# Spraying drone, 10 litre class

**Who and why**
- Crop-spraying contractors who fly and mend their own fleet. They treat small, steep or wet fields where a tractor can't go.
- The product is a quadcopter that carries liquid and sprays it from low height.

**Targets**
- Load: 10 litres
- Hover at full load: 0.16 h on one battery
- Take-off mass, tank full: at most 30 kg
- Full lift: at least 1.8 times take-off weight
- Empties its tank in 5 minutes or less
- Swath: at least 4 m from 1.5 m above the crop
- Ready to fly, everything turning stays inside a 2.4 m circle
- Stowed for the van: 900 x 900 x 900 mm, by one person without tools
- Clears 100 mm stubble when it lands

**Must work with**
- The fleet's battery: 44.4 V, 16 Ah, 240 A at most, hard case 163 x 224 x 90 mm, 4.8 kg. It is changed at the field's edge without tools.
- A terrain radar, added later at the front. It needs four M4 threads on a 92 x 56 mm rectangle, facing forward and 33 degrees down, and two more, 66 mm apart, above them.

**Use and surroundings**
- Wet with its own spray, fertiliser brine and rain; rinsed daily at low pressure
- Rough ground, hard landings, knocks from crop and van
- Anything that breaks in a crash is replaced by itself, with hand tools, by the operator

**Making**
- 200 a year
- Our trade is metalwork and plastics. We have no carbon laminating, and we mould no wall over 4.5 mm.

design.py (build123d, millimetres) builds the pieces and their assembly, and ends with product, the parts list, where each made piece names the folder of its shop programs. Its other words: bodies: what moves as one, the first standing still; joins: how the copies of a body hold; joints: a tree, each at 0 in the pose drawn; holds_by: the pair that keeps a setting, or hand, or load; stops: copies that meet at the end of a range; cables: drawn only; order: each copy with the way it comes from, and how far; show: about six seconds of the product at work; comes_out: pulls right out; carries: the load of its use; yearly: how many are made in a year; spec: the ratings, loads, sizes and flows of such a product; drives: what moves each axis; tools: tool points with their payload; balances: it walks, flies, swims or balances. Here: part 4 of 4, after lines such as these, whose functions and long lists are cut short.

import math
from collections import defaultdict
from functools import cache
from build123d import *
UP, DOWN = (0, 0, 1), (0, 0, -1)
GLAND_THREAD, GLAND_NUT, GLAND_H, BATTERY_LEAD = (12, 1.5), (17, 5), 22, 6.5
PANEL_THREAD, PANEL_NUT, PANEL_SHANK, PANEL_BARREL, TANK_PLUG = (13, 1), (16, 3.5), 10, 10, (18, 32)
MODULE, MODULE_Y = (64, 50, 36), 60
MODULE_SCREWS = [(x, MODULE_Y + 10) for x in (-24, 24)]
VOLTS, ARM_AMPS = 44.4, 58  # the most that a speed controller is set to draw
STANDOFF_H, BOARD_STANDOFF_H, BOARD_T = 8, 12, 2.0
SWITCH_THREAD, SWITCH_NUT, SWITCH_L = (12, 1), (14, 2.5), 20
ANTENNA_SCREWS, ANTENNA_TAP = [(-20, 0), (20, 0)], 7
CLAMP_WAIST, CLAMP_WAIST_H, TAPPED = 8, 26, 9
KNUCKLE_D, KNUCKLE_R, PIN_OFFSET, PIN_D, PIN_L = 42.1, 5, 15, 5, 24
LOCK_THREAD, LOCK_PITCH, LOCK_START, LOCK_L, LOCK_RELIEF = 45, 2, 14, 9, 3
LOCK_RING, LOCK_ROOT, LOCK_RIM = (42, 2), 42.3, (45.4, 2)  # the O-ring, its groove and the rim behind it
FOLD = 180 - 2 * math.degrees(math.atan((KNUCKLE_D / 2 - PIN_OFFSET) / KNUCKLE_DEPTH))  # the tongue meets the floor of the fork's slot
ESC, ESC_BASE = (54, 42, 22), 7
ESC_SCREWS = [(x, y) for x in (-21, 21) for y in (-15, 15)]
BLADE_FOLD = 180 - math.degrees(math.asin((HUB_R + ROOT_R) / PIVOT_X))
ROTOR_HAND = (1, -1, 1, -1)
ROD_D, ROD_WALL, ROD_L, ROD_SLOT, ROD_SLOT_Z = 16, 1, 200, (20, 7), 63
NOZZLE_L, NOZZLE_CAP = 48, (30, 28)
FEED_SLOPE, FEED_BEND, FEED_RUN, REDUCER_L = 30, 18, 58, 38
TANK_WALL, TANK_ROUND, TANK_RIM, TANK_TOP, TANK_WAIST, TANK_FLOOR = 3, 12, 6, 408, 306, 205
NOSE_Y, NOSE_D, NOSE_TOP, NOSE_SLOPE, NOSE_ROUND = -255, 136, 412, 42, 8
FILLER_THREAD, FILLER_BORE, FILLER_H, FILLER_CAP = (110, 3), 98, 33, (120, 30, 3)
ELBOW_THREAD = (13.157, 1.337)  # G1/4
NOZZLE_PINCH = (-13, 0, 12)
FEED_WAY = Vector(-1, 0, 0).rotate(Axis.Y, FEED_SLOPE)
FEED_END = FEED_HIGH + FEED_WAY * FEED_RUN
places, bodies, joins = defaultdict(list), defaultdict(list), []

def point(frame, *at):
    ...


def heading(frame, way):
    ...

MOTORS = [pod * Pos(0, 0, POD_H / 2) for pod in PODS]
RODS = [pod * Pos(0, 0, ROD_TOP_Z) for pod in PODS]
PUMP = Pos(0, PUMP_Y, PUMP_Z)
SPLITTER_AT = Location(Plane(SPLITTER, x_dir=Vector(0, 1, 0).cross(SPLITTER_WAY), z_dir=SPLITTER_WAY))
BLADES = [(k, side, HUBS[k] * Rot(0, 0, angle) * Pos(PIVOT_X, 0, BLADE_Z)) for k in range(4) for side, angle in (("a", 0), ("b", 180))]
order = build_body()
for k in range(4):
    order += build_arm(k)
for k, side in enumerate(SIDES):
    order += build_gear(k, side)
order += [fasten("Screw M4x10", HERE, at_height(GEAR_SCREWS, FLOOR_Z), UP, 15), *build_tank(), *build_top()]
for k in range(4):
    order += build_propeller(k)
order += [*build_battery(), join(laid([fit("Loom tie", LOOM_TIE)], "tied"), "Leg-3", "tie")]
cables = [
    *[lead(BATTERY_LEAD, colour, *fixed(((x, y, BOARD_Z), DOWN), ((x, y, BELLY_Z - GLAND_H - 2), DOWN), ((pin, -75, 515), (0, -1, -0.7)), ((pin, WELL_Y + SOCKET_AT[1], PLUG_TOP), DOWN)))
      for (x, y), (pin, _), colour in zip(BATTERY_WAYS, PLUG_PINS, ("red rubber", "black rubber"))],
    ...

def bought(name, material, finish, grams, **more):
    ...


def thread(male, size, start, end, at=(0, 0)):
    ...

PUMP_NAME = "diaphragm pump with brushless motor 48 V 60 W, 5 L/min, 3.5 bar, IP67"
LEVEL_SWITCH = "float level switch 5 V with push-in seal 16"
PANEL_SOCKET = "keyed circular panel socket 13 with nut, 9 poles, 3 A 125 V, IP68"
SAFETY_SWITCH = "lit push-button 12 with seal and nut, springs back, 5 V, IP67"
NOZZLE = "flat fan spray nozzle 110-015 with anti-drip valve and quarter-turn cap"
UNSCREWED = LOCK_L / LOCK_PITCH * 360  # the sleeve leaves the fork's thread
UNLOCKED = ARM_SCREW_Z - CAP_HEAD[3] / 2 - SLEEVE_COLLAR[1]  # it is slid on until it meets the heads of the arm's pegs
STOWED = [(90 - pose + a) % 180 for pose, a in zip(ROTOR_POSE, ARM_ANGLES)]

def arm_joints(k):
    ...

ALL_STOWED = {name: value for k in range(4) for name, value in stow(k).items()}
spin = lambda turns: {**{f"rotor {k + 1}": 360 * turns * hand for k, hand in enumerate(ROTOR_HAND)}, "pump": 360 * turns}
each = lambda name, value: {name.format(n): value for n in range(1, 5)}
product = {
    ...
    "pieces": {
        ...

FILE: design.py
        "Pivot sleeve": bought("stainless spacer 8 x 6.2 x 10", "stainless steel 304", "stainless steel", 1.6),
        "Hinge pin": bought(f"hardened stainless dowel pin ISO 8734 {PIN_D} m6 x {PIN_L}", "stainless steel 420", "stainless steel", 3.7),
        "Fold washer": bought("rubber washer 5.1 x 10 x 1.5, 90 Shore A", "rubber EPDM", "black rubber", 0.1),
        "Lock ring": {"bought": f"ORING {LOCK_RING[0]}x{LOCK_RING[1]}", "material": "rubber EPDM"},
        "Wave washer": bought("wave spring washer 19 x 23.7 x 0.25, 2 high when free, 30 N at 1", "stainless spring steel 301", "stainless steel", 0.3, flexible=True),
        "Speed controller": bought("potted field-oriented speed controller 12S 80 A, battery current limit 58 A, short-circuit cut-off, with 5 V lamp output", "aluminium", "black plastic", 90,
                                   threads=[thread(False, (3, 0.5), 0, ESC_BASE, at) for at in ESC_SCREWS]),
        "Flight controller": bought("spraying flight controller 5 V with inertial unit, barometer, safety switch input and limits on height, speed and boundary", "aluminium", "grey paint", 87),
        "Flight controller pad": bought("adhesive foam pad 48 x 72 x 2", "foam", "grey foam", 2),
        "Receiver": bought("2.4 GHz radio receiver 5 V", "ABS", "black plastic", 17),
        "Receiver pad": bought("adhesive foam pad 46 x 28 x 2", "foam", "grey foam", 1),
        "Arm socket": bought("XT60 board socket 60 A", "PA6", "yellow plastic", 4),
        "Arm plug": bought("XT60 plug 60 A", "PA6", "yellow plastic", 4),
        "Tap socket": bought("XT30 board socket 15 A", "PA6", "yellow plastic", 1),
        "Tap plug": bought("XT30 plug 15 A", "PA6", "yellow plastic", 1),
        "Power module": bought("power module 12S to 5 V 3 A with fuse and voltage sensing", "aluminium", "#7d7a5c paint", 95, threads=[thread(False, (3, 0.5), 0, TAPPED, (x, y - MODULE_Y)) for x, y in MODULE_SCREWS]),
        "Whip antenna": bought("2.4 GHz whip antenna, bulkhead mount", "ABS", "black plastic", 15, threads=[thread(True, (6, 1), 0, 9)]),
        "Satellite antenna": bought("satellite receiver with compass 5 V", "ABS", "#33383b plastic", 45, threads=[thread(False, (3, 0.5), 0, ANTENNA_TAP, at) for at in ANTENNA_SCREWS]),
        "Battery": bought("lithium polymer battery 12S 44.4 V 16 Ah 15C in a hard case, with 250 A fuse, protection board and thermistor", "ABS", "#20262e plastic", 4800),
        "Battery plug": bought("keyed anti-spark battery plug with 7 mm pins, 150 A, 250 A peak", "PA6", "black plastic", 20),
        "Battery strap": bought("hook-and-loop battery strap 25 x 600", "fabric", "light grey fabric", 12),
        "Pump case": bought(PUMP_NAME, "PA6", "black plastic", 298),
        "Pump rotor": bought(PUMP_NAME, "steel", "steel", 90),
        "Outlet elbow": bought("self-closing push-in swivel elbow G1/4 to 12 with seal, shuts when its tube is pulled", "acetal (POM)", "black plastic", 28, threads=[thread(True, ELBOW_THREAD, 0, 9)]),
        "Line filter": bought("push-in line filter 12", "acetal (POM)", "#1c2030 plastic", 20),
        "Flow meter": bought("pulse flow meter 0.2 to 6 L/min, 5 V, push-in 12 to 8", "acetal (POM)", "black plastic", 45),
        "Hose tee": bought("push-in tee 8", "acetal (POM)", "black plastic", 11),
        "Twin clip": bought("twin tube clip 20 and 14", "PA6", "black plastic", 6),
        "Hose reducer": bought("push-in reducer 8 to 6", "acetal (POM)", "black plastic", 6),
        "Suction hose": bought("polyurethane hose 12 x 8", "TPU", "clear", 28, tube=12),
        "Link hose": bought("polyurethane hose 12 x 8, short", "TPU", "clear", 5, tube=12),
        "Delivery hose": bought("polyurethane hose 8 x 5.5", "TPU", "clear", 2, tube=8),
        "Feed hose": bought("polyurethane hose 6 x 4", "TPU", "#b9826a plastic", 4, tube=6),
        "Nozzle body": bought(NOZZLE, "acetal (POM)", "#2b2b33 plastic", 34,
                              threads=[{"male": False, "d": 3, "pitch": 0.5, "from": [NOZZLE_PINCH[0], -0.6, NOZZLE_PINCH[2]], "to": [NOZZLE_PINCH[0], -5, NOZZLE_PINCH[2]]}]),
        "Nozzle cap": bought(NOZZLE, "acetal (POM)", "#0c9a72 plastic", 9),
        "Nozzle tip": bought(NOZZLE, "acetal (POM)", "#0c9a72 plastic", 3),
        "Filler strainer": bought("tank strainer basket 100", "PP", "white plastic", 18),
        "Vent valve": bought("push-in tank vent valve 6", "silicone", "black rubber", 1),
        "Level switch": bought(LEVEL_SWITCH, "PP", "white plastic", 8),
        "Level seal": bought(LEVEL_SWITCH, "rubber EPDM", "black rubber", 2),
        "Arm tie": bought("cable tie 4.8 x 200", "PA6", "white plastic", 1, flexible=True),
        "Socket tie": bought("cable tie 4.8 x 120", "PA6", "light grey plastic", 0.6, flexible=True),
        "Loom tie": bought("cable tie 4.8 x 160", "PA6", "black plastic", 0.8, flexible=True),
        "Hood grommet": bought("split rubber grommet 8 x 3.6", "rubber EPDM", "black rubber", 0.2),
        "Hood spacer": bought("nylon spacer 6 x 3.2 x 2", "PA6", "black plastic", 0.1),
        "Gland": {"bought": "GLAND M12"},
        "Gland nut": bought("lock nut M12 x 1.5 for a cable gland", "PA6", "black plastic", 1, threads=[thread(False, GLAND_THREAD, 0, GLAND_NUT[1])]),
        "Tank socket": bought(PANEL_SOCKET, "PA6", "black plastic", 6, threads=[thread(True, PANEL_THREAD, 0, PANEL_SHANK)]),
        "Socket nut": bought(PANEL_SOCKET, "PA6", "black plastic", 0.5, threads=[thread(False, PANEL_THREAD, 0, PANEL_NUT[1])]),
        "Safety switch": bought(SAFETY_SWITCH, "stainless steel 304", "stainless steel", 9, threads=[thread(True, SWITCH_THREAD, -SWITCH_L, 0)]),
        "Switch nut": bought(SAFETY_SWITCH, "stainless steel 304", "stainless steel", 1, threads=[thread(False, SWITCH_THREAD, 0, SWITCH_NUT[1])]),

        "Tank plug": bought("keyed circular plug 13, 9 poles, 3 A 125 V, IP68", "PA6", "black plastic", 11),
        "Motor grommet": bought("silicone grommet 9 x 7.4 x 10", "silicone", "black rubber", 0.3),
        "Lug sleeve": bought("stainless spacer 10 x 6.4 x 28", "stainless steel 304", "stainless steel", 10),
        "Tray pad": bought("adhesive rubber strip 150 x 20 x 2", "rubber EPDM", "black rubber", 6),
        "Wide washer": bought("heavy washer DIN 7349 M4, 4.3 x 12 x 1.6, stainless", "stainless steel 304", "stainless steel", 1.2),
        "Pump spacer": bought("nylon spacer 12 x 4.3 x 5", "PA6", "black plastic", 0.4),
        "Standoff": {"bought": f"STANDOFF M3x{STANDOFF_H}"},
        "Board standoff": {"bought": f"STANDOFF M3x{BOARD_STANDOFF_H}"},
        "Stud": {"bought": "STUD M3x12"},
        "Clinch nut M3": {"bought": "CLINCH M3"},
        "Clinch nut M4": {"bought": "CLINCH M4"},
        "Insert M4": {"bought": "INSERT M4x8"},
        "Lock nut M3": {"bought": "ISO10511 M3", "material": "stainless steel 304"},
        "Nut M6": {"bought": "ISO4032 M6", "material": "stainless steel 304"},
        **{name: {"bought": f"{standard} {name.split()[-1]}", "material": "stainless steel 304"} for name in places
           for kind, standard in (("Screw", "ISO4762"), ("Button", "ISO7380")) if name.startswith(kind)},
    },
    "bodies": dict(bodies),
    "joins": joins,
    "joints": [
        *[joint for k in range(4) for joint in arm_joints(k)],
        *[{"name": f"blade {k + 1}{side}", "type": "hinge", "on": f"rotor {k + 1}", "moves": f"blade {k + 1}{side}", "at": point(place, 0, 0, 0), "axis": heading(place, UP),
           "range": [-BLADE_FOLD, BLADE_FOLD], "holds_by": [f"Pivot washer-{4 * k + 3 + (side == 'b')}", bodies[f"blade {k + 1}{side}"][0]]} for k, side, place in BLADES],
        {"name": "filler cap", "type": "screw", "on": "frame", "moves": "filler cap", "at": [0, NOSE_Y, NOSE_TOP], "axis": UP, "pitch": FILLER_THREAD[1],
         "range": [0, 360 * FILLER_CAP[1] / FILLER_THREAD[1]], "comes_out": True},
        {"name": "pump", "type": "hinge", "on": "frame", "moves": "pump rotor", "at": point(PUMP, 0, 0, 0), "axis": [0, 1, 0]},
    ],
    "stops": [
        *[{"joint": f"fold {n}", "at": at, "between": [f"Hinge tongue-{n}", f"Hinge fork-{n}"]} for n in range(1, 5) for at in (0, FOLD)],
        *[{"joint": f"sleeve {n}.slide", "at": at, "between": [f"Lock sleeve-{n}", stop]} for n in range(1, 5) for at, stop in ((0, f"Hinge tongue-{n}"), (UNLOCKED, f"Screw M3x6-{2 * n}"))],
        *[{"joint": f"blade {k + 1}{side}", "at": at, "between": [bodies[f"blade {k + 1}{side}"][0], f"Hub-{k + 1}"]} for k, side, place in BLADES for at in (-BLADE_FOLD, BLADE_FOLD)],
    ],
    "drives": [
        *[{"joint": f"rotor {n}", "by": [f"Motor stator-{n}", f"Magnet ring-{n}"], "rated": 3, "peak": 5.2, "speed": 23040} for n in range(1, 5)],
        {"joint": "pump", "by": ["Pump case-1", "Pump rotor-1"], "rated": 0.15, "peak": 0.3, "speed": 18000},
    ],
    "tools": [{"on": "Tank-1", "at": [0, -70, TANK_WAIST - 10], "payload_kg": 10}],
    "balances": True,
    "cables": cables,
    "order": order,
    "show": [
        {"move": spin(6), "light": True, "seconds": 3, "steady": True},
        {"move": {**ALL_STOWED, **{f"rotor {k + 1}": 360 * 6 * hand + STOWED[k] for k, hand in enumerate(ROTOR_HAND)}}, "seconds": 1},
        {"move": {**each("sleeve {}.turn", UNSCREWED), **each("sleeve {}.slide", LOCK_L)}, "seconds": 0.8},
        {"move": each("sleeve {}.slide", UNLOCKED), "seconds": 0.4},
        {"move": each("fold {}", FOLD), "seconds": 1.5},
    ],
    "carries": [{"on": ["Tank-1"], "newtons": 110}, {"on": ["Battery tray-1"], "newtons": 48}],
    "spec": {
        "grams": 16400, "volts": VOLTS, "watts": 3400, "run_hours": 0.16,
        "loads": [{"on": "Motor pod-1", "newtons": 137, "way": heading(MOTORS[0], UP), "at": point(MOTORS[0], 0, 0, 0)}],  # full thrust
        # Tank to splitter, and reducer to tip; the 8 mm hoses between them bend with the arms and stand among the cables
        "flows": [{"of": "water", "bar": 0, "in": [0, NOSE_Y, NOSE_TOP + 10], "out": point(SPLITTER_AT, 0, 0, 0), "bore": 5},
                  {"of": "water", "bar": 3, "in": point(RODS[0], *(FEED_END + FEED_WAY * (REDUCER_L - 16))), "out": point(RODS[0], 0, 0, -ROD_L - NOZZLE_L - 25), "bore": 1}],
    },
}
